Dear design office,

We supply hardware to builders of schools, offices and flats, and we want our own overhead hydraulic door closer. It screws onto the face of an indoor door and shuts it quietly after each person. We expect to sell 200,000 a year.

It must suit doors of 40 to 60 kg, up to 950 mm wide, and meet EN 1154 in sizes 2 and 3. The doors open to 180 degrees and come in both hands. We want to stock one product for all of these, and the fitter should choose the strength on site without spare parts.

The doors arrive drilled for four 5 mm countersunk wood screws on a rectangle of 203 x 19 mm, long side level. The frame is flush with the door and takes 5 mm wood screws. The hinge axis lies in the plane of the door's face. You may choose the distance from the hinge; we will print the template. The housing may be up to 245 mm long and stand out up to 50 mm from the door. The whole closer, without oil, may weigh up to 1.7 kg.

The fitter must be able to set the closing time from 90 degrees between 5 and 20 s at 20 °C, and still reach 5 s in a room at 40 °C. The last few degrees need their own setting, starting between 7 and 15 degrees before shut. With the door at 90 degrees or less, a push of 25 N at its edge should not override the damping. People will also shove it shut: nothing may break or leak. It should last 500,000 cycles. The colour is gold.

The manufacturer casts, forges, presses, machines, grinds, heat-treats, welds, moulds plastics and paints, and has regular suppliers for plating, sintered parts, extrusions, springs, seals, bearings and fasteners.

Kind regards,
Purchasing, door hardware

The designer's answer:

**What the door asks of the shaft**

EN 1154 size 3 wants 18 to 26 N m of closing moment over the first 4 degrees, at least 6 N m at 90 degrees and 4 N m elsewhere, with no more than 47 N m to open. Size 2 wants 13 to 18 N m near shut and at most 36 N m to open. The closer must therefore pull hardest at shut, where a spring is weakest, so the arm has to supply the difference.

A single arm running in a rail on the frame would look tidier. With a 200 mm arm its roller stands about 345 mm from the hinge and 195 mm from the shaft, a leverage of 1.8. Two hinged arms do better. I put the shaft 150 mm from the hinge and the frame pivot at 188 mm, with arms of 200 and 227 mm. At shut the forearm's line passes 178 mm from the hinge but only 29 mm from the shaft, a leverage of 6.1. The rail would need about 1,600 N of spring at shut for 18 N m; the folding arm needs 600 N for 23 N m. I take the folding arm and accept an elbow that stands about 220 mm out from the shut door.

At 180 degrees the shaft has turned about 255 degrees, including 15 of preload. A rack and pinion gives that much turn with one constant ratio. I stop it at 265 degrees, where tracks in the piston meet the noses of the bearing nuts.

**Spring, piston and pinion in a 30 mm bore**

The pinion has 12 teeth of module 1.25, so its pitch radius is 7.5 mm and the full stroke is 34.7 mm. Twelve teeth would be undercut, so the profile is shifted by 0.3. Three teeth fall to each flat of the 9 mm square, so all four arm positions are timed alike. The pinion stands out on both sides, and the body simply turns over for the other hand.

The spring gives 600 N with the door shut: 600 × 7.5 mm × 0.85 efficiency × 6.1 = 23 N m. At the stop it reaches 1,530 N. One spring at the same stress would need 4.9 mm wire and 14 active coils, about 79 mm solid, where only 62.8 mm remains. So I nest two, of 4.3 and 2.8 mm wire, wound to opposite hands so that their coils cannot lock together. They stay 8 mm clear of solid. The outer wire sees about 1,080 MPa at the stop, which calls for shot-peened chrome-silicon spring steel.

To change strength I could move the spring's seat with a screw, but that needs another sealed thread. Instead the frame shoe carries its pivot 10.5 mm off centre. Reversed on the same two screws it puts the pivot at 209 mm; with the forearm at 235 mm the leverage falls to 4.2 and the moment to 16 N m.

**Oil**

The piston is C45, turned, slotted and broached with its rack, then hardened and ground. It runs with 0.020 to 0.046 mm of play in an H6 bore, which is its only seal. On opening, a check ball in its head lets oil through. On closing, oil leaves past a tapered needle. Near shut the piston's head covers the first port and uncovers a second way with its own needle. That happens at 60 degrees of the shaft, 9 degrees of the door (12 with the shoe reversed).

A relief ball limits the pressure. Its spring presses with 28.8 N on a 2.2 mm hole, so it opens at 7.6 MPa. With the door at 90 degrees, (7.6 MPa × 707 mm² − 1,226 N) × 7.5 mm is 31 N m at the shaft and about 30 at the door, or 32 N at the edge of a 950 mm leaf. A softer relief would give way to draughts. The price is a worst shaft torque of 36 N m, and about 1,220 N along the forearm at shut. The arm's parts have to carry that.

**Making the pieces**

The body holds roughly 200 cm³ of metal. In iron that alone would take the closer past 1.7 kg, so it is aluminium A356. Its corners are thick and must hold oil, so it is gravity die-cast. Pinion holes and ports are cut before the bore is finished, so that no burrs remain in it. The casting has 1.5 degrees of draft.

The end plugs are die-cast A380, turned and threaded. The pinion is turned, hobbed, case-hardened 16MnCr5, and its ground journals serve as the bearings' inner races. Bearing nuts in free-cutting steel and brass needles are turned from bar. Valve bushes, hub, rod and the two shouldered pins are cold headed, which suits these small round shapes at this volume. The hub's steel is left unquenched, because it is welded to the arm.

The main arm is 21 x 5 mm S355 strip, pierced and cranked upward by 15 mm. This leaves about 30 mm between the top of the body and the shoe for the door's top edge and its gap. The forearm is drop-forged S235, an open channel with a solid nose for the rod's M8 thread. Knuckle and shoe are folded from 2 mm strip, the knuckle in S355 because a shove wedges its loop open. The spring seat is blanked from hard strip, so that the plug does not turn on the springs' ends. The elbow bush is moulded acetal.

I buy two HK1210 needle bearings, eight O-rings, the balls, an M4 screw, a nylon washer and the cross rivet. Visible metal is painted gold, except the brass needles and the blackened screw; seal faces, close fits and all threads but the rod's are masked.

**Putting it together**

Four sealing balls are driven into the port drillings and staked. The piston gets its balls, relief spring and bushes, then slides in, and the left plug follows. With the piston resting on that plug, the pinion goes through the slot with a flat in a gauge; one tooth out shows as 30 degrees. The nuts follow with their bearings and seals, then the springs, and the right plug while a press holds them down. Oil goes in through the needle holes, and the needles are screwed in and staked.

Separately, the hub is welded to the main arm and the elbow riveted. Rod, knuckle and shoe are riveted together, and the rod is screwed into the forearm. The arm goes onto the square last.

**Against the brief**

- Size 3: met by calculation, 23 N m at shut, 7.6 at 90 degrees, 4.8 at 180 and 32 to open. Size 2: 16 to 17 N m near shut, 23 to open. The 17 is close to the limit of 18, and the 85% efficiency is assumed, so both go to test.
- Both hands, strength set on site: met. 180 degrees: the shaft allows it, with 10 degrees of travel to spare, but the housing then lies between door and wall. A frame and wall flush with the door stop it at about 120 degrees, so there it is missed. No housing on this face can clear such a wall, so I need the buyer's answer before release: are 120 degrees enough there, with a door stop that catches the leaf before the housing strikes, or can those doors have hinges whose axis stands at least 23 mm out, half the housing's 45 mm, for which the arm must be worked out anew?
- Door holes 203 x 19 mm: met. Frame's 5 mm screws: met, by a 5.5 mm hole and slot in the shoe. Housing 220 mm long and 45 mm deep, of 245 and 50 allowed: met. Mass 1.4 kg without oil, of 1.7: met.
- Separate last zone: met, from 9 or 12 degrees, where 7 to 15 are asked.
- Closing time: to be tested. I estimate that leakage past the loosest piston alone gives at least 26 s at 20 °C and 6 s at 40 °C, where the aluminium bore has also widened, so 5 to 20 s should be within reach. EN 1154's temperature clause: missed. Nothing compensates for the oil, which thins by some 2.7 times from 20 to 40 °C, so a 5 s setting would fall to about 2 s, where the standard allows no less than 3 s. A large change means resetting the needles. Before release the needles and the oil must be changed so that the closing time keeps within the clause by itself, and tested at −15 and 40 °C. The new oil may be no thinner at 20 °C than this one, or leakage could spoil the 20 s setting. The model has neither change yet: its needles are still the plain tapered ones, which do not compensate for the oil.
- 25 N push: met by calculation, 32 N at 90 degrees and more nearer shut.
- Shoving: to be tested. At the main arm's crank, 1,220 N × 26 mm on an 87.5 mm³ section is about 360 MPa, before the sideways bending. One edge yields, as S355 holds only to 355 MPa; I estimate a set of 0.1 mm at the elbow. The elbow pin's tail reaches about 340 MPa, at which soft C10C yields too. Before release the arm needs thicker strip, where 6 mm would bring the 360 down to about 250 MPa, and the pin a thicker tail or a stronger steel. The model still has the old sizes.
- 500,000 cycles: to be tested. Gold: met, except for the needles' brass heads, the sunk arm screw and the edge of the black elbow washer.

One inconvenience remains. The rod cannot turn once the shoe is screwed on, so resetting the forearm's length means taking off the shoe or the arm.

design.py (build123d, millimetres) builds the pieces and their assembly, and ends with product, the parts list, where each made piece names the folder of its shop programs. Its other words: bodies: what moves as one, the first standing still; joins: how the copies of a body hold; joints: a tree, each at 0 in the pose drawn; holds_by: the pair that keeps a setting, or hand, or load; stops: copies that meet at the end of a range; couples: gears, screws, belts and cables; springs: their two ends; order: each copy with the way it comes from, and how far; show: about six seconds of the product at work; stands: false if it is held, hung or bolted down; mounted: what a wall, door or bench holds; comes_out: pulls right out; yearly: how many are made in a year; spec: the ratings, loads, sizes and flows of such a product; tolerances: datums, sizes and fits that matter, by piece. Part 1 of 2:

FILE: design.py
"""Overhead hydraulic door closer, with a folding arm, for doors that open to 180 degrees.

To mount it, the pinion stands 150 from the hinge, the spring's end toward the hinge, and the arm goes on the square a quarter
turn further out. With the shoe's pivot 188 from the hinge and the forearm set to 227 it is EN 1154 size 3. Reversed on the same
screws, 44 apart, the shoe's pivot stands at 209; with the forearm set to 235 it is then size 2. Both preload the arm 15 degrees.
"""
from math import acos, cos, pi, radians, sin, sqrt, tan

from build123d import *


# Body: x along the bore, y = 0 on the door, z = 0 at half height
LENGTH, BARREL, HEIGHT, DEPTH = 220, 190, 53, 45
BAND, ARCH_R, DRAFT = 13, 70, 1.5
FOOT_T, FOOT_TIP, FOOT_R = 5, 22, 60
FIX_X, FIX_Z, FIX_D, FIX_SINK = 203, 19, 6, 10.5  # for 5 mm countersunk wood screws, DIN 7997
BOSS_BACK, BOSS_FRONT, BOSS_DEPTH, BOSS_SLOPE = 58, 25, 39.5, 8
PINION_X, PINION_Y = -26.5, -26
BORE_D, BORE_Y, BORE_FROM, BORE_TO = 30, -23.5, -75, 19

# End plugs, M32 x 1.5; lengths from the outer face
PLUG_X, PLUG_M, PLUG_PITCH, PLUG_TAP_X = 94, 32, 1.5, 81
PLUG_RECESS, PLUG_SEAT, PLUG_KEY, PLUG_KEY_DEPTH = 35, 32.4, 19, 6
PLUG_FLANGE, PLUG_GROOVE, PLUG_NECK, PLUG_T, PLUG_L, SPIGOT_D = 1.3, 2.3, 4.6, 10, 12, 13

# Bearing nuts, M20 x 1; heights from the bore's axis
NUT_RECESS, RING_D, RING_BORE, LIP_TOP, FLANGE_TOP, RING_TOP = 23, 18.4, 16, 24.8, 25.6, 26.4
NUT_M, NUT_PITCH, NUT_SEAT, NUT_NOSE = 20, 1, 20.5, 18.6
FLANGE_D = NUT_RECESS - 0.01  # a locating fit in the recess, which keeps the two bearings in line
NUT_FOOT, NUT_NECK, NUT_GROOVE, NUT_FLANGE = 11.5, 20.2, 22.2, 23
BEARING_D, BEARING_L, BEARING_SEAT = 16, 10, 15.985  # needle bearing HK1210, DIN 618, in a seat of 16 N6
GLAND_D, GLAND_TOP, LIP_D = 15, 23.8, 12.3
NOTCH_W, NOTCH_DEPTH, NOTCH_R = 6, 1.9, 1

# Pinion and rack; with three teeth to each flat of the square, every flat is timed alike
PINION_END, SQUARE, SQUARE_L, SQUARE_D = 33, 9, 8, 11.5
MODULE, TEETH, SHIFT, PRESSURE, BACKLASH, RACK_TEETH = 1.25, 12, 0.3, 20, 0.1, 12
JOURNAL, PLAY, PRESS, GEAR_END = 12, 0.02, 0.025, NUT_FOOT - 0.15
SCREW_M, SCREW_PITCH, SCREW_L, SCREW_TAP, SCREW_DRILL = 4, 0.7, 8, 7.7, 10.5
PITCH_R = MODULE * TEETH / 2
TIP_R, ROOT_R = PITCH_R + MODULE * (SHIFT + 1), PITCH_R + MODULE * (SHIFT - 1.25)
SWING, LATCH = 265, 60  # the door is shut at 15, starts to latch at 60 and stands at 180 degrees at about 255
STROKE, LATCH_STROKE = PITCH_R * radians(SWING), PITCH_R * radians(LATCH)

# Piston and its valves; lengths from its face
PISTON_X, PISTON_L, LAND_FROM, LAND, WAIST_D, SLOT_ROOM, OIL_HOLE = PLUG_L - PLUG_X, 67.5, 3.5, 7, 29, 0.35, 8
TRACK_W, TRACK_Z = 20, NUT_FOOT - 0.3
TRACK_FROM, TRACK_TO = PINION_X - PISTON_X - STROKE + (TRACK_W - NUT_NOSE) / 2, PINION_X - PISTON_X - SLOT_ROOM
VALVE_BALL, VALVE_POCKET, VALVE_WAY = 4, 5, 2.5
CHECK_Y, CHECK_DEPTH, RELIEF_Y, RELIEF_DEPTH, RELIEF_OUTLET = -7.5, 8.3, 9.5, 14.7, 12.5
VALVE_BUSH_D, VALVE_BUSH_L, VALVE_BORE, VALVE_SLOT = 6, 4, 2.2, 1.5

# Springs: wire, outside diameter, active coils, free length
OUTER_SPRING, INNER_SPRING, RELIEF_SPRING = (4.3, 29.4, 10.75, 115.5), (2.8, 19.4, 17.5, 120), (0.8, 4.6, 5, 9.6)
SPRING_X, SPRING_SEAT_T, SPRING_SEAT_HOLE = PISTON_X + PISTON_L, 1, SPIGOT_D + 0.4
SPRING_L = PLUG_X - PLUG_T - SPRING_SEAT_T - SPRING_X
BALL_ON_BUSH = VALVE_BUSH_L + sqrt(VALVE_BALL**2 - VALVE_BORE**2) / 2
BALL_ON_SEAT = CHECK_DEPTH - sqrt(VALVE_BALL**2 - VALVE_WAY**2) / 2
RELIEF_L = RELIEF_DEPTH - BALL_ON_BUSH - sqrt(VALVE_BALL**2 - (RELIEF_SPRING[1] - 2 * RELIEF_SPRING[0])**2) / 2

# Oil ways: the sweep needle lies above, the latch needle below. As the piston's front land covers the sweep inlet,
# its rear edge uncovers the latch return, so that each needle works in its own zone only
GALLERY_Y, GALLERY_Z, GALLERY_D, SEAT_X = -10.5, 18.8, 6, -67
PORT_D, PORT_TILT, PORT_DEPTH, LATCH_X, SWEEP_RETURN_X = 2, 25, 24, -75.8, -36.5
SWEEP_X = round(PISTON_X + LAND_FROM + LATCH_STROKE + PORT_D / 2, 1)
LATCH_RETURN_X = round(PISTON_X + LAND_FROM + LAND + LATCH_STROKE + PORT_D / 4, 1)
SEAL_BALL, SEAL_SEAT, SEAL_DEPTH, SEAL_AT = 3, 2.95, 5, 2.5
PORTS = [(SWEEP_X, 1), (SWEEP_RETURN_X, 1), (LATCH_X, -1), (LATCH_RETURN_X, -1)]
GALLERY_END = {1: SWEEP_RETURN_X + PORT_D, -1: LATCH_RETURN_X + 2 * PORT_D}

# Needles, M8 x 1; lengths from the head, which lies at NEEDLE_X when shut
NEEDLE_M, NEEDLE_PITCH, NEEDLE_BORE, NEEDLE_BORE_X, NEEDLE_TAP_X = 8, 1, 9, -86, -77
NEEDLE_GROOVE, NEEDLE_NECK, NEEDLE_THREAD, GROOVE_W, DRIVER_SLOT = 1.9, 4.7, 13.4, 2, 1
STEM_D, TAPER_L, TAPER, IN_SEAT = 6.2, 3.5, 0.1, 1.5
NEEDLE_X, NEEDLE_OUT, STAKE_T, STAKE_R = -91.3, 2.4, 0.8, 1.2
NEEDLE_OPEN = {"sweep": 0.55, "latch": 0.9}  # with oil of ISO VG 46: 6 to 7 s from 90 degrees, then about 1 s to latch
NEEDLE_L = SEAT_X - NEEDLE_X + IN_SEAT

# O-rings, NBR: bore, cord; each lead-in opens wider than its ring
PLUG_RING, NUT_RING, SHAFT_RING, NEEDLE_RING = (30, 1.5), (18, 1.5), (JOURNAL, 1.8), (6.5, 1.5)
LEAD_IN = 0.55

# Main arm and hub; heights from the bore's axis
ARM_L, ARM_W, ARM_T, ARM_Z, ARM_HOLE, ARM_TIP, ARM_TIP_R = 200, 21, 5, 36, 7.5, 8.5, 8
CRANK, CRANK_X, CRANK_ANGLE, CRANK_R = 15, 10, 71, 5
CRANK_FLAT = (CRANK - (2 * CRANK_R + ARM_T) * (1 - cos(radians(CRANK_ANGLE)))) / sin(radians(CRANK_ANGLE))
HUB_H, HUB_DISC, HUB_NECK, WELD_H = 9.9, 4.3, 15.4, 0.6
SOCKET, SOCKET_R, HUB_WEB, HUB_HOLE, WELD_D, WELD_TIP = SQUARE + 0.06, 1, 1.5, 4.3, 17, 0.8
HUB_Z = ARM_Z - WELD_H - HUB_H
SOCKET_DEPTH = PINION_END - HUB_Z

# Elbow
PIN_HEAD, PIN_HEAD_T, HEAD_RECESS, COLLAR_H, WASHER_T = 11.5, 1.5, 13, 5.5, 1.6
PIN_D, PIN_TAIL, SLEEVE_D, HEAD_SINK, END_FLOAT = 8, 6.8, 10, 1.7, 0.4

# Forearm: x from the elbow, z = 0 on the rod's axis
FORE_W, FORE_TOP, FORE_BOTTOM, FORE_R, FORE_EDGE, FORE_DRAFT, STEP_X = 16, 6.5, -7, 3, 0.8, 3.5, 9
CHANNEL_L, NOSE_X, FORE_L, NOSE_D = 98, 124, 141, 11
FORE_WALL, HOLLOW_END, HOLLOW_DRAFT = 2.2, 106, 5

# Rod, M8, and shoe
ROD_M, ROD_PITCH, ROD_D, ROD_THREAD, ROD_L, ROD_EYE_X = 8, 1.25, 7.2, 65, 98, 189.5
EYE_D, EYE_T, EYE_END, EYE_FLAT, RIVET_D, RIVET_PLAY = 11, 3, 6, 12, 4, 0.2
RIVET_HOLE = RIVET_D + RIVET_PLAY
KNUCKLE_L, KNUCKLE_H, KNUCKLE_T, LOOP_R, LOOP_KICK = 16, 11.6, 2, 2.7, 15
KICK_FLAT = (LOOP_R - EYE_T / 2 - (LOOP_R + 2 * KNUCKLE_T) * (1 - cos(radians(LOOP_KICK)))) / sin(radians(LOOP_KICK))
LEG_X = (LOOP_R + 2 * KNUCKLE_T) * sin(radians(LOOP_KICK)) + KICK_FLAT * cos(radians(LOOP_KICK))
SHOE_L, SHOE_H, SHOE_T, SHOE_R, SHOE_LIP, SHOE_PEAK, SHOE_NOSE_R = 58, 16.2, 2, 1, 5, 18, 7
PIVOT_OFFSET, PIVOT_OUT, PIVOT_D, PIVOT_HEAD, PIVOT_HEAD_T = 10.5, 10, 5.2, 7.5, 1.5
PIVOT_TAIL, PIVOT_HOLLOW, PIVOT_SINK, PIVOT_RIM, PIVOT_RIM_T = 4, 2.6, 0.5, 6.4, 0.7
SHOE_FIX, SHOE_HOLE, SHOE_HOLE_Y, SHOE_SLOT = 40, 5.5, 22, 8  # for 5 mm screws

ARM_ANGLE, FORE_ANGLE, ROD_TURN, SHOE_ANGLE = 28, 182.5, 8, 19
SQUARE_ANGLE = ARM_ANGLE - 45  # the arm lies along the square's diagonal, to suit doors of both hands


def turned(profile, plane=Plane.XY):
    """A round body about the plane's normal, from (diameter, height) corners."""
    with BuildPart() as part:
        with BuildSketch(Plane.XZ):
            Polygon(*[(d / 2, z) for d, z in profile], align=None)
        revolve(axis=Axis.Z)
    return plane.location * part.part


def stepped(steps, start, plane=Plane.XY, point=False):
    """A stepped bore from (diameter, end) pairs; it may end in a drill's point."""
    corners = [(0, start)]
    for d, end in steps:
        corners += [(d, corners[-1][1]), (d, end)]
    if point:
        corners[-1] = (d, end - 0.3 * d)
    return turned(corners + [(0, end)], plane)


def port_plane(x, side):
    """The mouth of a port drilling in the back face, looking along the drill."""
    tilt = radians(PORT_TILT)
    return Plane((x, 0, side * (GALLERY_Z - GALLERY_Y * tan(tilt))), x_dir=(1, 0, 0), z_dir=(0, -cos(tilt), -side * sin(tilt)))


def lead_in(d, mouth, plane):
    """The 30 degree chamfer that takes an O-ring into its seat"""
    start = mouth - LEAD_IN / tan(radians(30))
    return turned([(0, start), (d, start), (d + 2 * LEAD_IN, mouth), (0, mouth)], plane)


def body_casting():
    """An arched barrel with two bosses and two feet."""
    top, lean = HEIGHT / 2, tan(radians(DRAFT))
    with BuildPart() as boss:
        for z in (top + 0.2, BAND / 2):
            grow = (top - z) * tan(radians(BOSS_SLOPE))
            front, back = BOSS_FRONT / 2 + grow, BOSS_BACK / 2 + grow
            with BuildSketch(Plane((PINION_X, 0, z)).rotated((DRAFT, 0, 0))):
                Polygon((-front, -BOSS_DEPTH - grow), (front, -BOSS_DEPTH - grow), (back, 0), (-back, 0), align=None)
        loft()
        fillet(boss.edges().filter_by_position(Axis.Z, BAND, HEIGHT).filter_by_position(Axis.Y, -DEPTH, -1), 2.5)
    with BuildPart() as foot:
        with BuildSketch(Plane.XZ):
            with BuildLine():
                root, tip = (BARREL / 2 - 1, top - 0.5), (LENGTH / 2, FOOT_TIP / 2)
                Line((root[0], 0), root)
                RadiusArc(root, tip, FOOT_R)
                Line(tip, (tip[0], 0))
                mirror(about=Plane.XZ)
            make_face()
            fillet(vertices().group_by(Axis.X)[-1], 3)
        extrude(amount=FOOT_T, taper=DRAFT)
        fillet(foot.edges().group_by(Axis.Y)[0].sort_by(Axis.X)[1:], 0.6)
    with BuildPart() as body:
        with BuildSketch(Plane.YZ):
            with BuildLine():
                Polyline((0, top), (0, 0), (-DEPTH, 0), (-DEPTH, BAND / 2))
                RadiusArc((0, top), (-DEPTH, BAND / 2), -ARCH_R)
            make_face()
            fillet(vertices().group_by(Axis.X)[0].sort_by(Axis.Y)[-1], 1.5)
        extrude(amount=LENGTH / 2, both=True)
        for side in (1, -1):
            split(bisect_by=Plane((side * BARREL / 2, 0, 0), z_dir=(-side, lean, 0)))
        fillet([e for e in body.edges() if abs(e.center().X) > BARREL / 2 - 1.5 and e.center().Y < -1 and e.center().Z > 1], 0.8)
        add(boss.part)
        fillet(body.edges(Select.NEW).filter_by_position(Axis.Y, -DEPTH, -1), 2)
        mirror(about=Plane.XY)
        add([foot.part, foot.part.mirror(Plane.YZ)])
        sink = FOOT_T - (FIX_SINK - FIX_D) / 2
        hole = turned([(0, 0), (FIX_D - 0.3, 0), (FIX_D, sink), (FIX_SINK, FOOT_T), (0, FOOT_T)])
        with Locations(Plane.XZ), GridLocations(FIX_X, FIX_Z, 2, 2):
            add(hole, mode=Mode.SUBTRACT)
    return body.part


def body_machined():
    """The bore, the seats of plugs and nuts, and the oil ways"""
    bore, core = Plane((0, BORE_Y, 0), z_dir=(1, 0, 0)), PLUG_M - PLUG_PITCH
    holes = [stepped([(core, BORE_FROM), (BORE_D, BORE_TO), (core, PLUG_X)], -PLUG_X, bore)]
    for side in (1, -1):
        end, boss = Plane((0, BORE_Y, 0), z_dir=(side, 0, 0)), Plane((PINION_X, PINION_Y, 0), z_dir=(0, 0, side))
        holes += [
            stepped([(PLUG_M, PLUG_X - PLUG_NECK), (PLUG_SEAT, PLUG_X - PLUG_FLANGE), (PLUG_RECESS, BARREL / 2)],
                    PLUG_TAP_X, end),
            stepped([(NUT_M, NUT_NECK), (NUT_SEAT, NUT_FLANGE), (NUT_RECESS, PINION_END)], 0, boss),
            turned([(0, -BARREL / 2), (NEEDLE_BORE, -BARREL / 2), (NEEDLE_BORE, NEEDLE_BORE_X), (NEEDLE_M, NEEDLE_BORE_X),
                    (NEEDLE_M, NEEDLE_TAP_X), (NEEDLE_M - NEEDLE_PITCH, NEEDLE_TAP_X), (NEEDLE_M - NEEDLE_PITCH, SEAT_X),
                    (GALLERY_D, SEAT_X), (GALLERY_D, GALLERY_END[side]), (0, GALLERY_END[side])],
                   Plane((0, GALLERY_Y, side * GALLERY_Z), z_dir=(1, 0, 0))),
            lead_in(PLUG_SEAT, PLUG_X - PLUG_FLANGE, end),
            lead_in(NUT_SEAT, NUT_FLANGE, boss),
            lead_in(NEEDLE_BORE, BARREL / 2, Plane((0, GALLERY_Y, side * GALLERY_Z), z_dir=(-1, 0, 0)))]
    for port in PORTS:
        holes += [stepped([(SEAL_SEAT, SEAL_DEPTH), (PORT_D, PORT_DEPTH)], -2, port_plane(*port), point=True)]
    with BuildPart() as body:
        add(body_casting())
        for hole in holes:
            add(hole, mode=Mode.SUBTRACT)
    return body.part


def make_body():
    """Lips staked over the needles and the sealing balls keep them in"""
    mouth, rim = NEEDLE_X - NEEDLE_OUT - STAKE_T / 2, NEEDLE_BORE / 2 + 0.3
    lips = [Plane((mouth, y, side * z), z_dir=(1, 0, 0)).location  # two a needle, away from the thin outer wall
            for side in (1, -1) for y, z in ((GALLERY_Y - rim, GALLERY_Z), (GALLERY_Y, GALLERY_Z - rim))]
    lips += [port_plane(*port).location * Pos(STAKE_R + 1, 0, SEAL_AT - 1.55) for port in PORTS]
    with BuildPart() as body:
        add(body_machined())
        with Locations(lips):
            Cylinder(STAKE_R, STAKE_T)
            with Locations((0, 0, -STAKE_T)):
                Cone(0.8, 0.1, 2.5 * STAKE_T, mode=Mode.SUBTRACT)  # the punch's dent
    return body.part


PLUG_PROFILE = [(PLUG_RECESS - 0.2, 0), (PLUG_RECESS - 0.2, PLUG_FLANGE), (PLUG_SEAT - 0.15, PLUG_FLANGE), (PLUG_SEAT - 0.15, PLUG_GROOVE),
                (PLUG_RING[0], PLUG_GROOVE), (PLUG_RING[0], PLUG_NECK), (PLUG_M, PLUG_NECK), (PLUG_M, PLUG_T - 1), (PLUG_M - 2, PLUG_T)]


def make_plug(rim=PLUG_PROFILE):
    """The spigot stops the piston on the left and centres the springs on the right"""
    with BuildPart() as plug:
        add(turned([(0, 0), *rim, (SPIGOT_D, PLUG_T), (SPIGOT_D - 0.3, PLUG_L), (0, PLUG_L)]))
        fillet(plug.edges().filter_by(GeomType.CIRCLE).sort_by(SortBy.RADIUS)[1], 0.2)
        with BuildSketch():
            RegularPolygon(PLUG_KEY / 2 + 0.4, 6, major_radius=False)  # for a hexagon key, ISO 2936
            fillet(vertices(), 1.5)
        extrude(amount=PLUG_KEY_DEPTH, taper=3, mode=Mode.SUBTRACT)
        fillet(plug.edges(Select.LAST).group_by(Axis.Z)[-1], 0.6)
    return plug.part


def make_spring_seat():
    """A hard washer, so that the plug doesn't turn on the springs' ends"""
    with BuildPart() as seat:
        with BuildSketch():
            Circle(OUTER_SPRING[1] / 2)
            Circle(SPRING_SEAT_HOLE / 2, mode=Mode.SUBTRACT)
        extrude(amount=SPRING_SEAT_T)
    return seat.part


NUT_OUTSIDE = [(NUT_NOSE, NUT_FOOT), (NUT_NOSE, BORE_D / 2), (NUT_M, BORE_D / 2 + 0.7), (NUT_M, NUT_NECK), (NUT_RING[0], NUT_NECK),
               (NUT_RING[0], NUT_GROOVE), (NUT_SEAT - 0.15, NUT_GROOVE), (NUT_SEAT - 0.15, NUT_FLANGE), (FLANGE_D, NUT_FLANGE)]
NUT_INSIDE = [(BEARING_D + 0.4, NUT_FOOT), (BEARING_SEAT, NUT_FOOT + 0.4), (BEARING_SEAT, NUT_FOOT + BEARING_L),
              (GLAND_D, NUT_FOOT + BEARING_L), (GLAND_D, GLAND_TOP), (LIP_D, GLAND_TOP)]


def make_bearing_nut():
    """The flange centres it in the boss; its nose stops the piston, and a shoulder the bearing."""
    with BuildPart() as nut:
        add(turned([*NUT_OUTSIDE, (FLANGE_D, FLANGE_TOP), (RING_D, FLANGE_TOP), (RING_D, RING_TOP - 0.4), (RING_D - 0.8, RING_TOP),
                    (RING_BORE, RING_TOP), (RING_BORE, LIP_TOP), (LIP_D, LIP_TOP), *NUT_INSIDE[::-1]]))
        with BuildSketch(Plane.XY.offset(FLANGE_TOP)):  # notches for a tubular key with two lugs, which fits inside the recess
            with PolarLocations((RING_D + NOTCH_W) / 2, 2):
                RectangleRounded(NOTCH_W, NOTCH_W, NOTCH_R)
        extrude(amount=-NOTCH_DEPTH, mode=Mode.SUBTRACT)
    return nut.part


def make_needle_bearing():
    """HK1210 as fitted: the circle inside its needles is 12 F8"""
    with BuildPart() as bearing:
        with BuildSketch():
            Circle(BEARING_D / 2)
            Circle((JOURNAL + 0.03) / 2, mode=Mode.SUBTRACT)
        extrude(amount=BEARING_L)
    return bearing.part


def flank_point(r, side):
    """A point on the involute of the tooth that points along x."""
    angle = radians(PRESSURE)
    local = acos(min(PITCH_R * cos(angle) / r, 1))
    half = (MODULE * (pi / 2 + 2 * SHIFT * tan(angle)) - BACKLASH) / (2 * PITCH_R) + tan(angle) - angle - tan(local) + local
    return r * cos(half), side * r * sin(half)


PINION_PROFILE = [(SQUARE_D - 2, PINION_END), (SQUARE_D, PINION_END - 1), (SQUARE_D, PINION_END - SQUARE_L),
                  (JOURNAL, PINION_END - SQUARE_L - 0.8), (JOURNAL, GEAR_END), (2 * TIP_R, GEAR_END)]


def make_pinion():
    with BuildPart() as pinion:
        add(turned([(0, PINION_END), *PINION_PROFILE[:-1], (0, GEAR_END)]))
        with Locations((0, 0, PINION_END)), PolarLocations(SQUARE, 4):
            Box(SQUARE, JOURNAL, 2 * SQUARE_L, mode=Mode.SUBTRACT)
        add(stepped([(SCREW_M, SCREW_TAP), (SCREW_M - SCREW_PITCH, SCREW_DRILL)], 0,
                    Plane((0, 0, PINION_END), z_dir=(0, 0, -1)), point=True), mode=Mode.SUBTRACT)
        with BuildSketch(mode=Mode.PRIVATE) as tooth:
            with BuildLine():
                base = PITCH_R * cos(radians(PRESSURE))
                for side in (1, -1):
                    ThreePointArc(*[flank_point(r, side) for r in (base, (base + TIP_R) / 2, TIP_R)])
                ThreePointArc(flank_point(TIP_R, 1), (TIP_R, 0), flank_point(TIP_R, -1))
                Polyline(flank_point(base, 1), (ROOT_R - 0.3, MODULE), (ROOT_R - 0.3, -MODULE), flank_point(base, -1))
            make_face()
        with BuildSketch():
            Circle(ROOT_R)
            with PolarLocations(0, TEETH):
                add(tooth.sketch)
        extrude(amount=GEAR_END)
        mirror(about=Plane.XY)
    return pinion.part

def rack_slot():
    """Corners of the piston's slot, toothed on the door's side"""
    x, y, slope = PINION_X - PISTON_X, PINION_Y - BORE_Y, tan(radians(PRESSURE))
    left, right, plain = x - STROKE - TIP_R - SLOT_ROOM, x + TIP_R + SLOT_ROOM, y - TIP_R - SLOT_ROOM
    tip, root = y + ROOT_R + MODULE / 4, y + TIP_R + MODULE / 4
    narrow, wide = MODULE * (pi / 4 - slope), MODULE * (pi / 4 + 1.25 * slope)
    middles = [x - PITCH_R * radians(SQUARE_ANGLE) + (0.5 - k) * pi * MODULE for k in range(RACK_TEETH)]
    teeth = [corner for m in middles for corner in ((m + wide, root), (m + narrow, tip), (m - narrow, tip), (m - wide, root))]
    flank, half_deep = (narrow + wide) / 2, (tip + root) / 2
    return [(left, plain + 4), (left + 4, plain), (right - 4, plain), (right, plain + 4), (right, tip - 3),
            (middles[0] + flank, half_deep), *teeth[1:-1], (middles[-1] - flank, half_deep), (left, tip - 3)]


PISTON_PROFILE = [(WAIST_D, 0), (WAIST_D, LAND_FROM - 1), (BORE_D - PLAY, LAND_FROM), (BORE_D - PLAY, LAND_FROM + LAND),
                  (WAIST_D, LAND_FROM + LAND + 1), (WAIST_D, PISTON_L - LAND - 1.5), (BORE_D - PLAY, PISTON_L - LAND - 0.5),
                  (BORE_D - PLAY, PISTON_L - 0.5), (WAIST_D, PISTON_L)]


def make_piston():
    """The front land has no ring: it seals by its close fit in the bore"""
    with BuildPart() as piston:
        add(turned([(0, 0), *PISTON_PROFILE, (0, PISTON_L)], Plane.YZ))
        with BuildSketch():
            Polygon(*rack_slot(), align=None)
        extrude(amount=BORE_D, both=True, mode=Mode.SUBTRACT)
        for side in (1, -1):  # tracks for the noses of the bearing nuts; their left ends stop the stroke
            with BuildSketch(Plane.XY.offset(side * TRACK_Z)), Locations(((TRACK_FROM + TRACK_TO) / 2, PINION_Y - BORE_Y)):
                SlotCenterToCenter(TRACK_TO - TRACK_FROM, TRACK_W)
            extrude(amount=side * BORE_D, mode=Mode.SUBTRACT)
        for y, steps in ((CHECK_Y, [(VALVE_POCKET, CHECK_DEPTH), (VALVE_WAY, PISTON_L / 2)]), (RELIEF_Y, [(VALVE_POCKET, RELIEF_DEPTH)])):
            add(stepped([(VALVE_BUSH_D, VALVE_BUSH_L), *steps], 0, Plane((0, y, 0), z_dir=(1, 0, 0))), mode=Mode.SUBTRACT)
        add(stepped([(VALVE_WAY, BORE_D)], RELIEF_Y, Plane((RELIEF_OUTLET, 0, 0), z_dir=(0, 1, 0))), mode=Mode.SUBTRACT)
        add(stepped([(OIL_HOLE, PISTON_L)], PISTON_L / 2, Plane.YZ), mode=Mode.SUBTRACT)  # opens the slot to the spring chamber
    return piston.part


def make_valve_bush():
    """Plain end inward it seats the relief ball; slotted end inward it cages the check ball"""
    with BuildPart() as bush:
        Cylinder((VALVE_BUSH_D + PRESS) / 2, VALVE_BUSH_L)
        chamfer(bush.edges().filter_by(GeomType.CIRCLE), 0.5)
        Hole(VALVE_BORE / 2)
        with Locations((0, 0, VALVE_BUSH_L / 2)):
            Box(2 * VALVE_BUSH_D, VALVE_SLOT, 2 * VALVE_SLOT, mode=Mode.SUBTRACT)
    return bush.part


def make_spring(spring, fitted):
    wire, outside = spring[:2]
    with BuildPart() as coil:
        with BuildSketch():
            Circle(outside / 2)
            Circle(outside / 2 - wire, mode=Mode.SUBTRACT)
        extrude(amount=fitted)
    return coil.part


NEEDLE_TIP = [(GALLERY_D - IN_SEAT * TAPER, NEEDLE_L), (STEM_D, NEEDLE_L - TAPER_L), (STEM_D, NEEDLE_THREAD + 0.7),
              (NEEDLE_M, NEEDLE_THREAD - 0.7)]


def make_needle():
    head, groove = NEEDLE_BORE - 0.1, NEEDLE_RING[0]
    with BuildPart() as needle:
        add(turned([(0, NEEDLE_L), *NEEDLE_TIP, (NEEDLE_M, NEEDLE_NECK + GROOVE_W), (groove, NEEDLE_NECK + GROOVE_W),
                    (groove, NEEDLE_NECK), (head, NEEDLE_NECK), (head, NEEDLE_GROOVE + GROOVE_W),
                    (groove, NEEDLE_GROOVE + GROOVE_W), (groove, NEEDLE_GROOVE), (head, NEEDLE_GROOVE), (head, 0), (0, 0)]))
        Box(NEEDLE_BORE, DRIVER_SLOT, 2 * DRIVER_SLOT, mode=Mode.SUBTRACT)
    return needle.part


def make_ball(d):
    with BuildPart() as ball:
        Sphere(d / 2)
    return ball.part


def make_o_ring(bore, cord):
    with BuildPart() as ring:
        Torus((bore + cord) / 2, cord / 2)
    return ring.part


def make_main_arm():
    angle, radius = radians(CRANK_ANGLE), CRANK_R + ARM_T / 2
    knee = CRANK_X + radius * tan(angle / 2)
    with BuildPart() as arm:
        with BuildSketch(Plane.XZ):
            with BuildLine():
                FilletPolyline((-ARM_W, ARM_T / 2), (knee, ARM_T / 2), (knee + CRANK / tan(angle), CRANK + ARM_T / 2),
                               (ARM_L + ARM_W, CRANK + ARM_T / 2), radius=radius)
                offset(amount=ARM_T / 2)
            make_face()
        extrude(amount=ARM_W, both=True)
        with BuildSketch():
            Rectangle(ARM_L + ARM_TIP, ARM_W, align=(Align.MIN, Align.CENTER))
            fillet(vertices().group_by(Axis.X)[-1], ARM_TIP_R)
            Circle(ARM_W / 2)
            Circle(ARM_HOLE / 2, mode=Mode.SUBTRACT)
            with Locations((ARM_L, 0)):
                Circle((PIN_TAIL + RIVET_PLAY) / 2, mode=Mode.SUBTRACT)
        extrude(amount=2 * CRANK, both=True, mode=Mode.INTERSECT)
    return arm.part


HUB_PROFILE = [(HUB_NECK, 0), (HUB_NECK, HUB_H - HUB_DISC - 0.8), (HUB_NECK + 1.6, HUB_H - HUB_DISC), (ARM_W - 1, HUB_H - HUB_DISC),
               (ARM_W, HUB_H - HUB_DISC + 0.5), (ARM_W, HUB_H - 0.4), (ARM_W - 0.8, HUB_H),
               (WELD_D + WELD_TIP + 2 * WELD_H, HUB_H), (WELD_D + WELD_TIP, HUB_H + WELD_H),
               (WELD_D - WELD_TIP, HUB_H + WELD_H), (WELD_D - WELD_TIP - 2 * WELD_H, HUB_H),
               (ARM_HOLE, HUB_H), (ARM_HOLE, SOCKET_DEPTH + HUB_WEB), (0, SOCKET_DEPTH + HUB_WEB)]


def make_hub():
    """The ring on top is the projection for the weld; it is drawn as headed, before the weld sets it down"""
    with BuildPart() as hub:
        add(turned([(0, 0), *HUB_PROFILE]))
        with BuildSketch():
            RectangleRounded(SOCKET, SOCKET, SOCKET_R)
        extrude(amount=SOCKET_DEPTH, mode=Mode.SUBTRACT)
        Hole(HUB_HOLE / 2)
    return hub.part


def make_arm_screw():
    """ISO 4762 M4, class 12.9, sunk in the arm's eye"""
    with BuildPart() as screw:
        add(stepped([(SCREW_M, 0), (7, SCREW_M)], -SCREW_L))
        with BuildSketch(Plane.XY.offset(SCREW_M)):
            RegularPolygon(1.5, 6, major_radius=False)
        extrude(amount=-2.2, mode=Mode.SUBTRACT)
    return screw.part


def make_elbow_washer():
    """Nylon washer, M8."""
    with BuildPart() as washer:
        with BuildSketch():
            Circle(8)
            Circle(4.2, mode=Mode.SUBTRACT)
        extrude(amount=WASHER_T)
    return washer.part


PIN_GRIP = WASHER_T + FORE_TOP - FORE_BOTTOM - HEAD_SINK + END_FLOAT
PIN_CONE = HEAD_RECESS - 2 * HEAD_SINK  # the head's underside is a cone of 90 degrees from this diameter
PIN_PROFILE = [(PIN_TAIL, 0), (PIN_D, 0), (PIN_D, PIN_GRIP), (PIN_CONE, PIN_GRIP),
               (PIN_HEAD, PIN_GRIP + (PIN_HEAD - PIN_CONE) / 2), (PIN_HEAD, PIN_GRIP + PIN_HEAD_T - 0.4),
               (PIN_HEAD - 0.8, PIN_GRIP + PIN_HEAD_T), (PIN_D, PIN_GRIP + PIN_HEAD_T),
               (PIN_TAIL, PIN_GRIP + PIN_HEAD_T - 0.5), (0, PIN_GRIP + PIN_HEAD_T - 0.5)]


def make_elbow_pin():
    tail = -ARM_T - PIN_HEAD_T
    return turned([(0, tail), (PIN_D, tail), (1.5 * PIN_TAIL, -ARM_T), (PIN_TAIL, -ARM_T), *PIN_PROFILE])


def make_elbow_bush():
    top = FORE_TOP - FORE_BOTTOM - HEAD_SINK
    groove = [(FORE_W - 2.6, COLLAR_H), (FORE_W - 2.8, 1.5), (SLEEVE_D + 0.8, 1.5), (SLEEVE_D + 0.6, COLLAR_H)]  # evens the wall
    with BuildPart() as bush:
        add(turned([(PIN_D + 0.4, 0), (FORE_W - 1, 0), (FORE_W, 0.5), (FORE_W - 0.2, COLLAR_H), *groove,
                    (SLEEVE_D - 0.04, COLLAR_H), (SLEEVE_D - 0.16, top), (PIN_D + 0.2, top)]))
        fillet(bush.edges().filter_by(GeomType.CIRCLE).group_by(Axis.Z)[2], 0.4)
    return bush.part


def forearm_section(blend):
    """From the channel's section (0) to the round of the nose (1)."""
    def mix(channel, nose):
        return channel + (nose - channel) * blend
    r = NOSE_D / 2 - 0.1
    half, top, bottom = mix(FORE_W / 2, r), mix(FORE_TOP, r), mix(FORE_BOTTOM, -r)
    narrow = half - (top - bottom) * tan(radians(FORE_DRAFT)) * min(1, 4 * (1 - blend))
    with BuildSketch() as section:
        Polygon((-half, bottom), (half, bottom), (narrow, top), (-narrow, top), align=None)
        fillet(section.vertices().group_by(Axis.Y)[-1], mix(FORE_R, r - 0.1))
        fillet(section.vertices().group_by(Axis.Y)[0], mix(FORE_EDGE, r - 0.1))
    return section.sketch


FORE_BLEND = [(CHANNEL_L + (NOSE_X - CHANNEL_L) * k / 6, (1 - cos(pi * k / 6)) / 2) for k in range(7)]


def forearm_forging():
    with BuildPart() as forearm:
        for x, blend in FORE_BLEND:
            with BuildSketch(Plane.YZ.offset(x)):
                add(forearm_section(blend))
        loft()
        with BuildSketch(Plane.YZ):
            add(forearm_section(0))
        extrude(amount=CHANNEL_L)
        with BuildSketch(Plane.YZ):
            add(forearm_section(0))
            split(bisect_by=Plane.YZ)
        revolve(axis=Axis.Z, revolution_arc=180)
        add(turned([(0, CHANNEL_L), (NOSE_D, CHANNEL_L), (NOSE_D, FORE_L - 0.4), (ROD_M, FORE_L), (0, FORE_L + 1)], Plane.YZ))
        with BuildSketch(Plane.XY.offset(FORE_BOTTOM)), Locations(((STEP_X + FORE_R + HOLLOW_END) / 2, 0)):  # open underneath
            RectangleRounded(HOLLOW_END - STEP_X - FORE_R, FORE_W - 2 * FORE_WALL, 4.5)
        hollow = extrude(amount=FORE_TOP - FORE_BOTTOM - FORE_WALL, taper=HOLLOW_DRAFT, mode=Mode.PRIVATE)
        add(hollow.fillet(FORE_R, hollow.edges().group_by(Axis.Z)[-1]), mode=Mode.SUBTRACT)
        with BuildSketch(Plane.XZ):  # step for the bush's collar
            Polygon((-FORE_W, FORE_BOTTOM - 1), (STEP_X, FORE_BOTTOM - 1), (STEP_X - 0.8, FORE_BOTTOM + COLLAR_H),
                    (-FORE_W, FORE_BOTTOM + COLLAR_H), align=None)
        extrude(amount=FORE_W, both=True, mode=Mode.SUBTRACT)
    return forearm.part


def make_forearm():
    with BuildPart() as forearm:
        add(forearm_forging())
        with Locations((0, 0, FORE_TOP)):  # countersunk, so that no thin rim stands round the pin's head
            CounterSinkHole(SLEEVE_D / 2, HEAD_RECESS / 2, counter_sink_angle=90)
        add(stepped([(ROD_M, FORE_L + 2)], CHANNEL_L, Plane.YZ), mode=Mode.SUBTRACT)
    return forearm.part


ROD_EYE = [(ROD_D, -EYE_FLAT), (EYE_D, -3), (EYE_D, 2), (EYE_D - 2, 4.5), (EYE_D / 2, EYE_END), (0, EYE_END)]


def make_rod():
    with BuildPart() as rod:
        add(turned([(0, -ROD_L), (ROD_M, -ROD_L), (ROD_M, ROD_THREAD - ROD_L), (ROD_D, ROD_THREAD - ROD_L), *ROD_EYE]))
        with GridLocations(1, EYE_T + EYE_D, 1, 2):  # the flats end in a square step
            Box(2 * EYE_D, EYE_D, 2 * EYE_FLAT, mode=Mode.SUBTRACT)
        with Locations(Plane.XZ):
            Hole(RIVET_HOLE / 2)
    return rod.part


def make_knuckle():
    kick, loop, leg = radians(LOOP_KICK), LOOP_R + KNUCKLE_T / 2, (EYE_T + KNUCKLE_T) / 2
    knee = LEG_X - 1.5 * KNUCKLE_T * tan(kick / 2)
    with BuildPart() as knuckle:
        with BuildSketch():
            with BuildLine():
                x, y = -loop * sin(kick), loop * cos(kick)
                for side in (1, -1):
                    FilletPolyline((-2 * KNUCKLE_L, side * leg), (-knee, side * leg), (x, side * y), radius=1.5 * KNUCKLE_T)
                ThreePointArc((x, y), (loop, 0), (x, -y))
                offset(amount=KNUCKLE_T / 2)
            make_face()
        extrude(amount=KNUCKLE_H, both=True)
        with BuildSketch(Plane.XZ):
            SlotOverall(2 * (KNUCKLE_L + EYE_END), KNUCKLE_H)
            with Locations((-KNUCKLE_L, 0)):
                Circle(RIVET_HOLE / 2, mode=Mode.SUBTRACT)
        extrude(amount=KNUCKLE_H, both=True, mode=Mode.INTERSECT)
    return knuckle.part


def make_cross_rivet():
    grip = EYE_T + 2 * KNUCKLE_T
    with BuildPart() as rivet:
        with BuildSketch(Plane.XZ):
            with BuildLine():
                Polyline((0, 2.4), (0, -grip / 2), (RIVET_D / 2, -grip / 2), (RIVET_D / 2, 0), (3.5, 0))
                TangentArc((0, 2.4), (3.5, 0), tangent=(1, 0))
            make_face()
        revolve(axis=Axis.Z)
        mirror(about=Plane.XY.offset(-grip / 2))
    return rivet.part


def make_shoe_pin():
    """A shoulder rivet: its hollow tail is rolled over under the shoe, and the shoulder keeps the flanges apart."""
    face, shoulder = SHOE_H / 2, SHOE_T - SHOE_H / 2
    rim, crown, end = (PIVOT_HEAD / 2, face + 0.3), (0, face + PIVOT_HEAD_T), -face - PIVOT_RIM_T
    with BuildPart() as pin:
        with BuildSketch(Plane.XZ):
            with BuildLine():
                Polyline(crown, (0, PIVOT_SINK - face), (PIVOT_HOLLOW / 2, PIVOT_SINK - face), (PIVOT_HOLLOW / 2, -face),
                         (PIVOT_TAIL / 2, end), (PIVOT_RIM / 2, end), (PIVOT_RIM / 2, -face), (PIVOT_TAIL / 2, -face),
                         (PIVOT_TAIL / 2, shoulder), (PIVOT_D / 2, shoulder), (PIVOT_D / 2, face), (PIVOT_HEAD / 2, face), rim)
                TangentArc(crown, rim, tangent=(1, 0))
            make_face()
        revolve(axis=Axis.Z)
    return pin.part


def make_shoe():
    """x = 0 lies on the door frame; the pivot is off centre, so reversing the shoe changes the power."""
    with BuildPart() as shoe:
        with BuildSketch(Plane.XZ), Locations((-SHOE_PEAK, 0)):
            RectangleRounded(2 * SHOE_PEAK, SHOE_H, SHOE_R + SHOE_T)
            RectangleRounded(2 * (SHOE_PEAK - SHOE_T), SHOE_H - 2 * SHOE_T, SHOE_R, mode=Mode.SUBTRACT)
        extrude(amount=SHOE_L, both=True)
        with BuildSketch():
            Polygon((1, -SHOE_L / 2), (1, SHOE_L / 2), (-SHOE_LIP, SHOE_L / 2), (-SHOE_PEAK, PIVOT_OFFSET),
                    (-SHOE_LIP, -SHOE_L / 2), align=None)
            fillet(vertices().group_by(Axis.X)[1], SHOE_T)
            fillet(vertices().sort_by(Axis.X)[0], SHOE_NOSE_R)
            with Locations((-PIVOT_OUT, PIVOT_OFFSET)):
                Circle((PIVOT_TAIL + RIVET_PLAY) / 2, mode=Mode.SUBTRACT)
        extrude(amount=SHOE_H, both=True, mode=Mode.INTERSECT)
        with BuildSketch(), Locations((-PIVOT_OUT, PIVOT_OFFSET)):
            Circle((PIVOT_D + RIVET_PLAY) / 2)
        extrude(amount=SHOE_H, mode=Mode.SUBTRACT)
        with BuildSketch(Plane.YZ):
            with Locations((SHOE_HOLE_Y, 0)):
                Circle(SHOE_HOLE / 2)
            with Locations((SHOE_HOLE_Y - SHOE_FIX, 0)):
                SlotCenterToCenter(SHOE_SLOT, SHOE_HOLE)
        extrude(amount=-SHOE_T, mode=Mode.SUBTRACT)
    return shoe.part


# Places of the pieces
RIGHT, LEFT, FLIP = Rot(0, 90, 0), Rot(0, -90, 0), Rot(180, 0, 0)
BODY = Pos(0, 0, PINION_END)
BORE = BODY * Pos(0, BORE_Y, 0)
SHAFT = BODY * Pos(PINION_X, PINION_Y, 0)
PISTON = BORE * Pos(PISTON_X, 0, 0)
PLUGS = [BORE * Pos(-PLUG_X, 0, 0) * RIGHT, BORE * Pos(PLUG_X, 0, 0) * LEFT]
NUTS = [SHAFT, SHAFT * FLIP]
NEEDLES = [BODY * Pos(NEEDLE_X - out, GALLERY_Y, side * GALLERY_Z) * RIGHT for side, out in zip((1, -1), NEEDLE_OPEN.values())]
ARM = SHAFT * Pos(0, 0, ARM_Z) * Rot(0, 0, ARM_ANGLE)
ELBOW = ARM * Pos(ARM_L, 0, CRANK + ARM_T)
FOREARM = ELBOW * Pos(0, 0, WASHER_T - FORE_BOTTOM) * Rot(0, 0, FORE_ANGLE - ARM_ANGLE)
EYE = FOREARM * Pos(ROD_EYE_X, 0, 0) * Rot(ROD_TURN, 0, 0)
PIVOT = EYE * Pos(KNUCKLE_L, 0, 0)

if __name__ == "__main__":
    plug, nut, bearing, needle, valve_bush = make_plug(), make_bearing_nut(), make_needle_bearing(), make_needle(), make_valve_bush()
    assembly = Compound(children=[
        BODY * make_body(),  # Body-1
        *[BODY * port_plane(*port).offset(SEAL_AT).location * make_ball(SEAL_BALL) for port in PORTS],  # Sealing ball
        *[place * plug for place in PLUGS],  # End plug
        *[place * Pos(0, 0, (PLUG_GROOVE + PLUG_NECK) / 2) * make_o_ring(*PLUG_RING) for place in PLUGS],  # Plug O-ring
        PISTON * make_piston(),  # Piston-1
        PISTON * Pos(BALL_ON_SEAT, CHECK_Y) * make_ball(VALVE_BALL),  # Check ball-1
        PISTON * Pos(BALL_ON_BUSH, RELIEF_Y) * make_ball(VALVE_BALL),  # Relief ball-1
        PISTON * Pos(RELIEF_DEPTH, RELIEF_Y) * LEFT * make_spring(RELIEF_SPRING, RELIEF_L),  # Relief spring-1
        PISTON * Pos(VALVE_BUSH_L / 2, CHECK_Y) * RIGHT * valve_bush,  # Valve bush-1
        PISTON * Pos(VALVE_BUSH_L / 2, RELIEF_Y) * LEFT * valve_bush,  # Valve bush-2
        BORE * Pos(SPRING_X, 0, 0) * RIGHT * make_spring(OUTER_SPRING, SPRING_L),  # Outer spring-1
        BORE * Pos(SPRING_X, 0, 0) * RIGHT * make_spring(INNER_SPRING, SPRING_L),  # Inner spring-1
        PLUGS[1] * Pos(0, 0, PLUG_T) * make_spring_seat(),  # Spring seat-1
        SHAFT * Rot(0, 0, SQUARE_ANGLE) * make_pinion(),  # Pinion-1
        *[place * nut for place in NUTS],  # Bearing nut
        *[place * Pos(0, 0, NUT_FOOT) * bearing for place in NUTS],  # Needle bearing
        *[place * Pos(0, 0, (NUT_NECK + NUT_GROOVE) / 2) * make_o_ring(*NUT_RING) for place in NUTS],  # Nut O-ring
        *[place * Pos(0, 0, (NUT_FOOT + BEARING_L + GLAND_TOP) / 2) * make_o_ring(*SHAFT_RING) for place in NUTS],  # Shaft O-ring
        *[place * needle for place in NEEDLES],  # Speed needle
        *[place * Pos(0, 0, NEEDLE_GROOVE + GROOVE_W / 2) * make_o_ring(*NEEDLE_RING) for place in NEEDLES],  # Needle O-ring
        SHAFT * Pos(0, 0, HUB_Z) * Rot(0, 0, SQUARE_ANGLE) * make_hub(),  # Hub-1
        ARM * make_main_arm(),  # Main arm-1
        SHAFT * Pos(0, 0, PINION_END + HUB_WEB) * make_arm_screw(),  # Arm screw-1
        ELBOW * make_elbow_pin(),  # Elbow pin-1
        ELBOW * make_elbow_washer(),  # Elbow washer-1
        ELBOW * Pos(0, 0, WASHER_T) * make_elbow_bush(),  # Elbow bush-1
        FOREARM * make_forearm(),  # Forearm-1
        EYE * RIGHT * make_rod(),  # Rod-1
        EYE * Rot(90, 0, 0) * Pos(0, 0, EYE_T / 2 + KNUCKLE_T) * make_cross_rivet(),  # Cross rivet-1
        PIVOT * make_knuckle(),  # Knuckle-1
        PIVOT * make_shoe_pin(),  # Shoe pin-1
        PIVOT * Rot(0, 0, SHOE_ANGLE) * Pos(PIVOT_OUT, -PIVOT_OFFSET, 0) * make_shoe(),  # Shoe-1
    ])


def at(place, x=0, y=0, z=0):
    return list((place * Pos(x, y, z)).position)


def way(place, x=0, y=0, z=0):
    return list(Vector(at(place, x, y, z)) - place.position)


def made(folder, material, finish, **more):
    return {"folder": folder, "material": material, "finish": finish, **more}


def thread(male, d, pitch, start, end):
    return {"male": male, "d": d, "pitch": pitch, "from": start, "to": end}


def o_ring(size):
    return {"bought": "ORING {:g}x{:g}".format(*size), "material": "rubber NBR"}


def put(copies, side=None, travel=30):
    return {"put": copies.split(", "), **({"from": side, "travel": travel} if side else {})}


GOLD, WIRE = "#d8b25c metallic paint", "cold-heading steel C10C"
X, MINUS_X, UP, DOWN = [1, 0, 0], [-1, 0, 0], [0, 0, 1], [0, 0, -1]
CHECK_LIFT, RELIEF_LIFT, RELIEF_BAR = BALL_ON_SEAT - BALL_ON_BUSH, 0.5, 75
SHUT = {name: 360 * out / NEEDLE_PITCH for name, out in NEEDLE_OPEN.items()}
WIDE = {name: shut - 360 * NEEDLE_OUT / NEEDLE_PITCH for name, shut in SHUT.items()}
SWEEPING, LATCHING = {"swing": 2 * LATCH, **SHUT}, {"swing": LATCH / 2, **SHUT}
DAMPING_SIDE, SPRING_SIDE = at(PISTON, -1, 0, 11), at(BORE, PLUG_X - PLUG_L - 5)

product = {
    "name": "Overhead hydraulic door closer",
    "yearly": 200000,
    "pieces": {
        "Body": made("body", "aluminium A356", GOLD, set=True, threads=[t for s in (1, -1) for t in (
            thread(False, PLUG_M, PLUG_PITCH, [s * (PLUG_X - PLUG_NECK), BORE_Y, 0], [s * PLUG_TAP_X, BORE_Y, 0]),
            thread(False, NUT_M, NUT_PITCH, [PINION_X, PINION_Y, s * NUT_NECK], [PINION_X, PINION_Y, s * BORE_D / 2]),
            thread(False, NEEDLE_M, NEEDLE_PITCH, [NEEDLE_BORE_X, GALLERY_Y, s * GALLERY_Z], [NEEDLE_TAP_X, GALLERY_Y, s * GALLERY_Z]))]),
        "End plug": made("end_plug", "aluminium A380", GOLD, threads=[thread(True, PLUG_M, PLUG_PITCH, [0, 0, PLUG_NECK], [0, 0, PLUG_T])]),
        "Piston": made("piston", "steel C45", "steel"),
        "Valve bush": made("valve_bush", WIRE, "steel"),
        "Outer spring": made("outer_spring", "spring steel", "steel"),
        "Inner spring": made("inner_spring", "spring steel", "steel"),
        "Spring seat": made("spring_seat", "spring steel", "steel"),
        "Relief spring": made("relief_spring", "spring steel", "steel"),
        "Pinion": made("pinion", "case-hardening steel 16MnCr5", GOLD),
        "Bearing nut": made("bearing_nut", "free-cutting steel 11SMnPb30", GOLD,
                            threads=[thread(True, NUT_M, NUT_PITCH, [0, 0, NUT_NECK], [0, 0, BORE_D / 2])]),
        "Speed needle": made("speed_needle", "brass C360", "brass",
                             threads=[thread(True, NEEDLE_M, NEEDLE_PITCH, [0, 0, NEEDLE_NECK + GROOVE_W], [0, 0, NEEDLE_THREAD])]),
        "Hub": made("hub", "case-hardening steel 16MnCr5", GOLD),  # not quenched, as it is welded
        "Main arm": made("main_arm", "structural steel S355", GOLD),
        "Elbow pin": made("elbow_pin", WIRE, GOLD, set=True),
        "Elbow bush": made("elbow_bush", "acetal (POM)", "#d8b25c plastic"),
        "Forearm": made("forearm", "mild steel S235", GOLD, threads=[thread(False, ROD_M, ROD_PITCH, [FORE_L, 0, 0], [HOLLOW_END, 0, 0])]),
        "Rod": made("rod", WIRE, GOLD, threads=[thread(True, ROD_M, ROD_PITCH, [0, 0, ROD_THREAD - ROD_L], [0, 0, -ROD_L])]),
        "Knuckle": made("knuckle", "structural steel S355", GOLD),
        "Shoe pin": made("shoe_pin", WIRE, GOLD, set=True),
        "Shoe": made("shoe", "steel DC01", GOLD),
        "Needle bearing": {"bought": "drawn cup needle roller bearing DIN 618 HK1210 12x16x10", "material": "bearing steel 100Cr6",
                           "finish": "steel", "grams": 4.6},
        "Sealing ball": {"bought": f"BALL {SEAL_BALL}"},
        "Check ball": {"bought": f"BALL {VALVE_BALL}"},
        "Relief ball": {"bought": f"BALL {VALVE_BALL}"},
        "Plug O-ring": o_ring(PLUG_RING),
        "Nut O-ring": o_ring(NUT_RING),
        "Shaft O-ring": o_ring(SHAFT_RING),
        "Needle O-ring": o_ring(NEEDLE_RING),
        "Arm screw": {"bought": f"ISO4762 M{SCREW_M}x{SCREW_L}", "finish": "blackened steel"},
        "Elbow washer": {"bought": "NYLON M8", "finish": "black plastic"},
        "Cross rivet": {"bought": "RIVET 4x7", "finish": GOLD},
    },
    "tolerances": {
        "Body": {"features": [{"at": [(BORE_FROM + PINION_X) / 2, BORE_Y, 0], "d": BORE_D, "size": "H6"}]},
        "Piston": {"features": [{"at": [LAND_FROM + LAND / 2, 0, 0], "d": BORE_D - PLAY, "size": "h6"}]},
    },
    "bodies": {
        "body": ["Body-1"],
        "main arm": ["Pinion-1", "Hub-1", "Main arm-1", "Arm screw-1", "Elbow pin-1", "Elbow washer-1"],
        "piston": ["Piston-1", "Valve bush-1", "Valve bush-2", "Relief spring-1"],
        "relief ball": ["Relief ball-1"],
        "check ball": ["Check ball-1"],
        "forearm": ["Forearm-1", "Elbow bush-1"],
        "rod": ["Rod-1"],
        "knuckle": ["Knuckle-1", "Cross rivet-1"],
        "shoe": ["Shoe-1", "Shoe pin-1"],
        "sweep needle": ["Speed needle-1", "Needle O-ring-1"],
        "latch needle": ["Speed needle-2", "Needle O-ring-2"],
    },
    "joins": [
        ["Hub-1", "Main arm-1", "weld"],  # a ring projection weld; the electrode's pin takes the socket and the arm's hole
        ["Elbow pin-1", "Main arm-1", "stake"],
        ["Shoe pin-1", "Shoe-1", "stake"],
        *[[f"Needle bearing-{n}", f"Bearing nut-{n}", "press"] for n in (1, 2)],
        *[[f"Valve bush-{n}", "Piston-1", "press"] for n in (1, 2)],
        *[["Body-1", f"Sealing ball-{n}", how] for n in (1, 2, 3, 4) for how in ("press", "stake")],
    ],
    "joints": [
        {"name": "swing", "type": "hinge", "on": "body", "moves": "main arm", "at": at(SHAFT), "axis": DOWN, "range": [0, SWING]},
        {"name": "stroke", "type": "slide", "on": "body", "moves": "piston", "at": at(PISTON), "axis": X, "range": [0, STROKE]},
        {"name": "check valve", "type": "slide", "on": "piston", "moves": "check ball", "at": at(PISTON, BALL_ON_SEAT, CHECK_Y),
         "axis": MINUS_X, "range": [0, CHECK_LIFT], "holds_by": "load"},
        # The relief ball has no stop: it lifts until its spring balances the oil, here taken as 0.5 mm
        {"name": "relief valve", "type": "slide", "on": "piston", "moves": "relief ball", "at": at(PISTON, BALL_ON_BUSH, RELIEF_Y),
         "axis": X, "range": [0, RELIEF_LIFT], "holds_by": "load"},
        {"name": "elbow", "type": "hinge", "on": "main arm", "moves": "forearm", "at": at(FOREARM), "axis": UP},
        {"name": "length", "type": "screw", "on": "forearm", "moves": "rod", "at": at(FOREARM, FORE_L), "axis": way(FOREARM, x=1),
         "pitch": ROD_PITCH, "range": [-12 * 360, 40 * 360], "comes_out": True},
        # The set rivet pinches the rod's eye only lightly; in use the fixed shoe holds the tilt
        {"name": "tilt", "type": "hinge", "on": "rod", "moves": "knuckle", "at": at(EYE), "axis": way(EYE, y=1), "range": [-120, 120],
         "holds_by": ["Knuckle-1", "Rod-1"]},
        {"name": "swivel", "type": "hinge", "on": "knuckle", "moves": "shoe", "at": at(PIVOT), "axis": way(PIVOT, z=1),
         "range": [-96 - SHOE_ANGLE, 96 - SHOE_ANGLE]},
        *[{"name": name, "type": "screw", "on": "body", "moves": f"{name} needle", "at": at(NEEDLES[n]), "axis": X, "pitch": NEEDLE_PITCH,
           "range": [WIDE[name], SHUT[name]], "holds_by": [f"Needle O-ring-{n + 1}", "Body-1"]}
          for n, name in enumerate(NEEDLE_OPEN)],
    ],
    "couples": [{"follows": "stroke", "drive": "swing", "ratio": STROKE / SWING, "between": ["Piston-1", "Pinion-1"]}],
    "stops": [
        {"joint": "swing", "at": 0, "between": ["Piston-1", "End plug-1"]},
        {"joint": "swing", "at": SWING, "between": ["Piston-1", "Bearing nut-1"]},
        {"joint": "check valve", "at": 0, "between": ["Check ball-1", "Piston-1"]},
        {"joint": "check valve", "at": CHECK_LIFT, "between": ["Check ball-1", "Valve bush-1"]},
        *[{"joint": name, "at": end, "between": [f"Speed needle-{n}", "Body-1"]}
          for n, name in enumerate(NEEDLE_OPEN, 1) for end in (WIDE[name], SHUT[name])],
    ],
    "springs": [
        *[{"copy": copy, "from": ["piston", at(BORE, SPRING_X)], "to": ["body", at(BORE, SPRING_X + SPRING_L)]}
          for copy in ("Outer spring-1", "Inner spring-1")],
        {"copy": "Relief spring-1", "from": ["piston", at(PISTON, RELIEF_DEPTH, RELIEF_Y)],
         "to": ["relief ball", at(PISTON, RELIEF_DEPTH - RELIEF_L, RELIEF_Y)]},
    ],
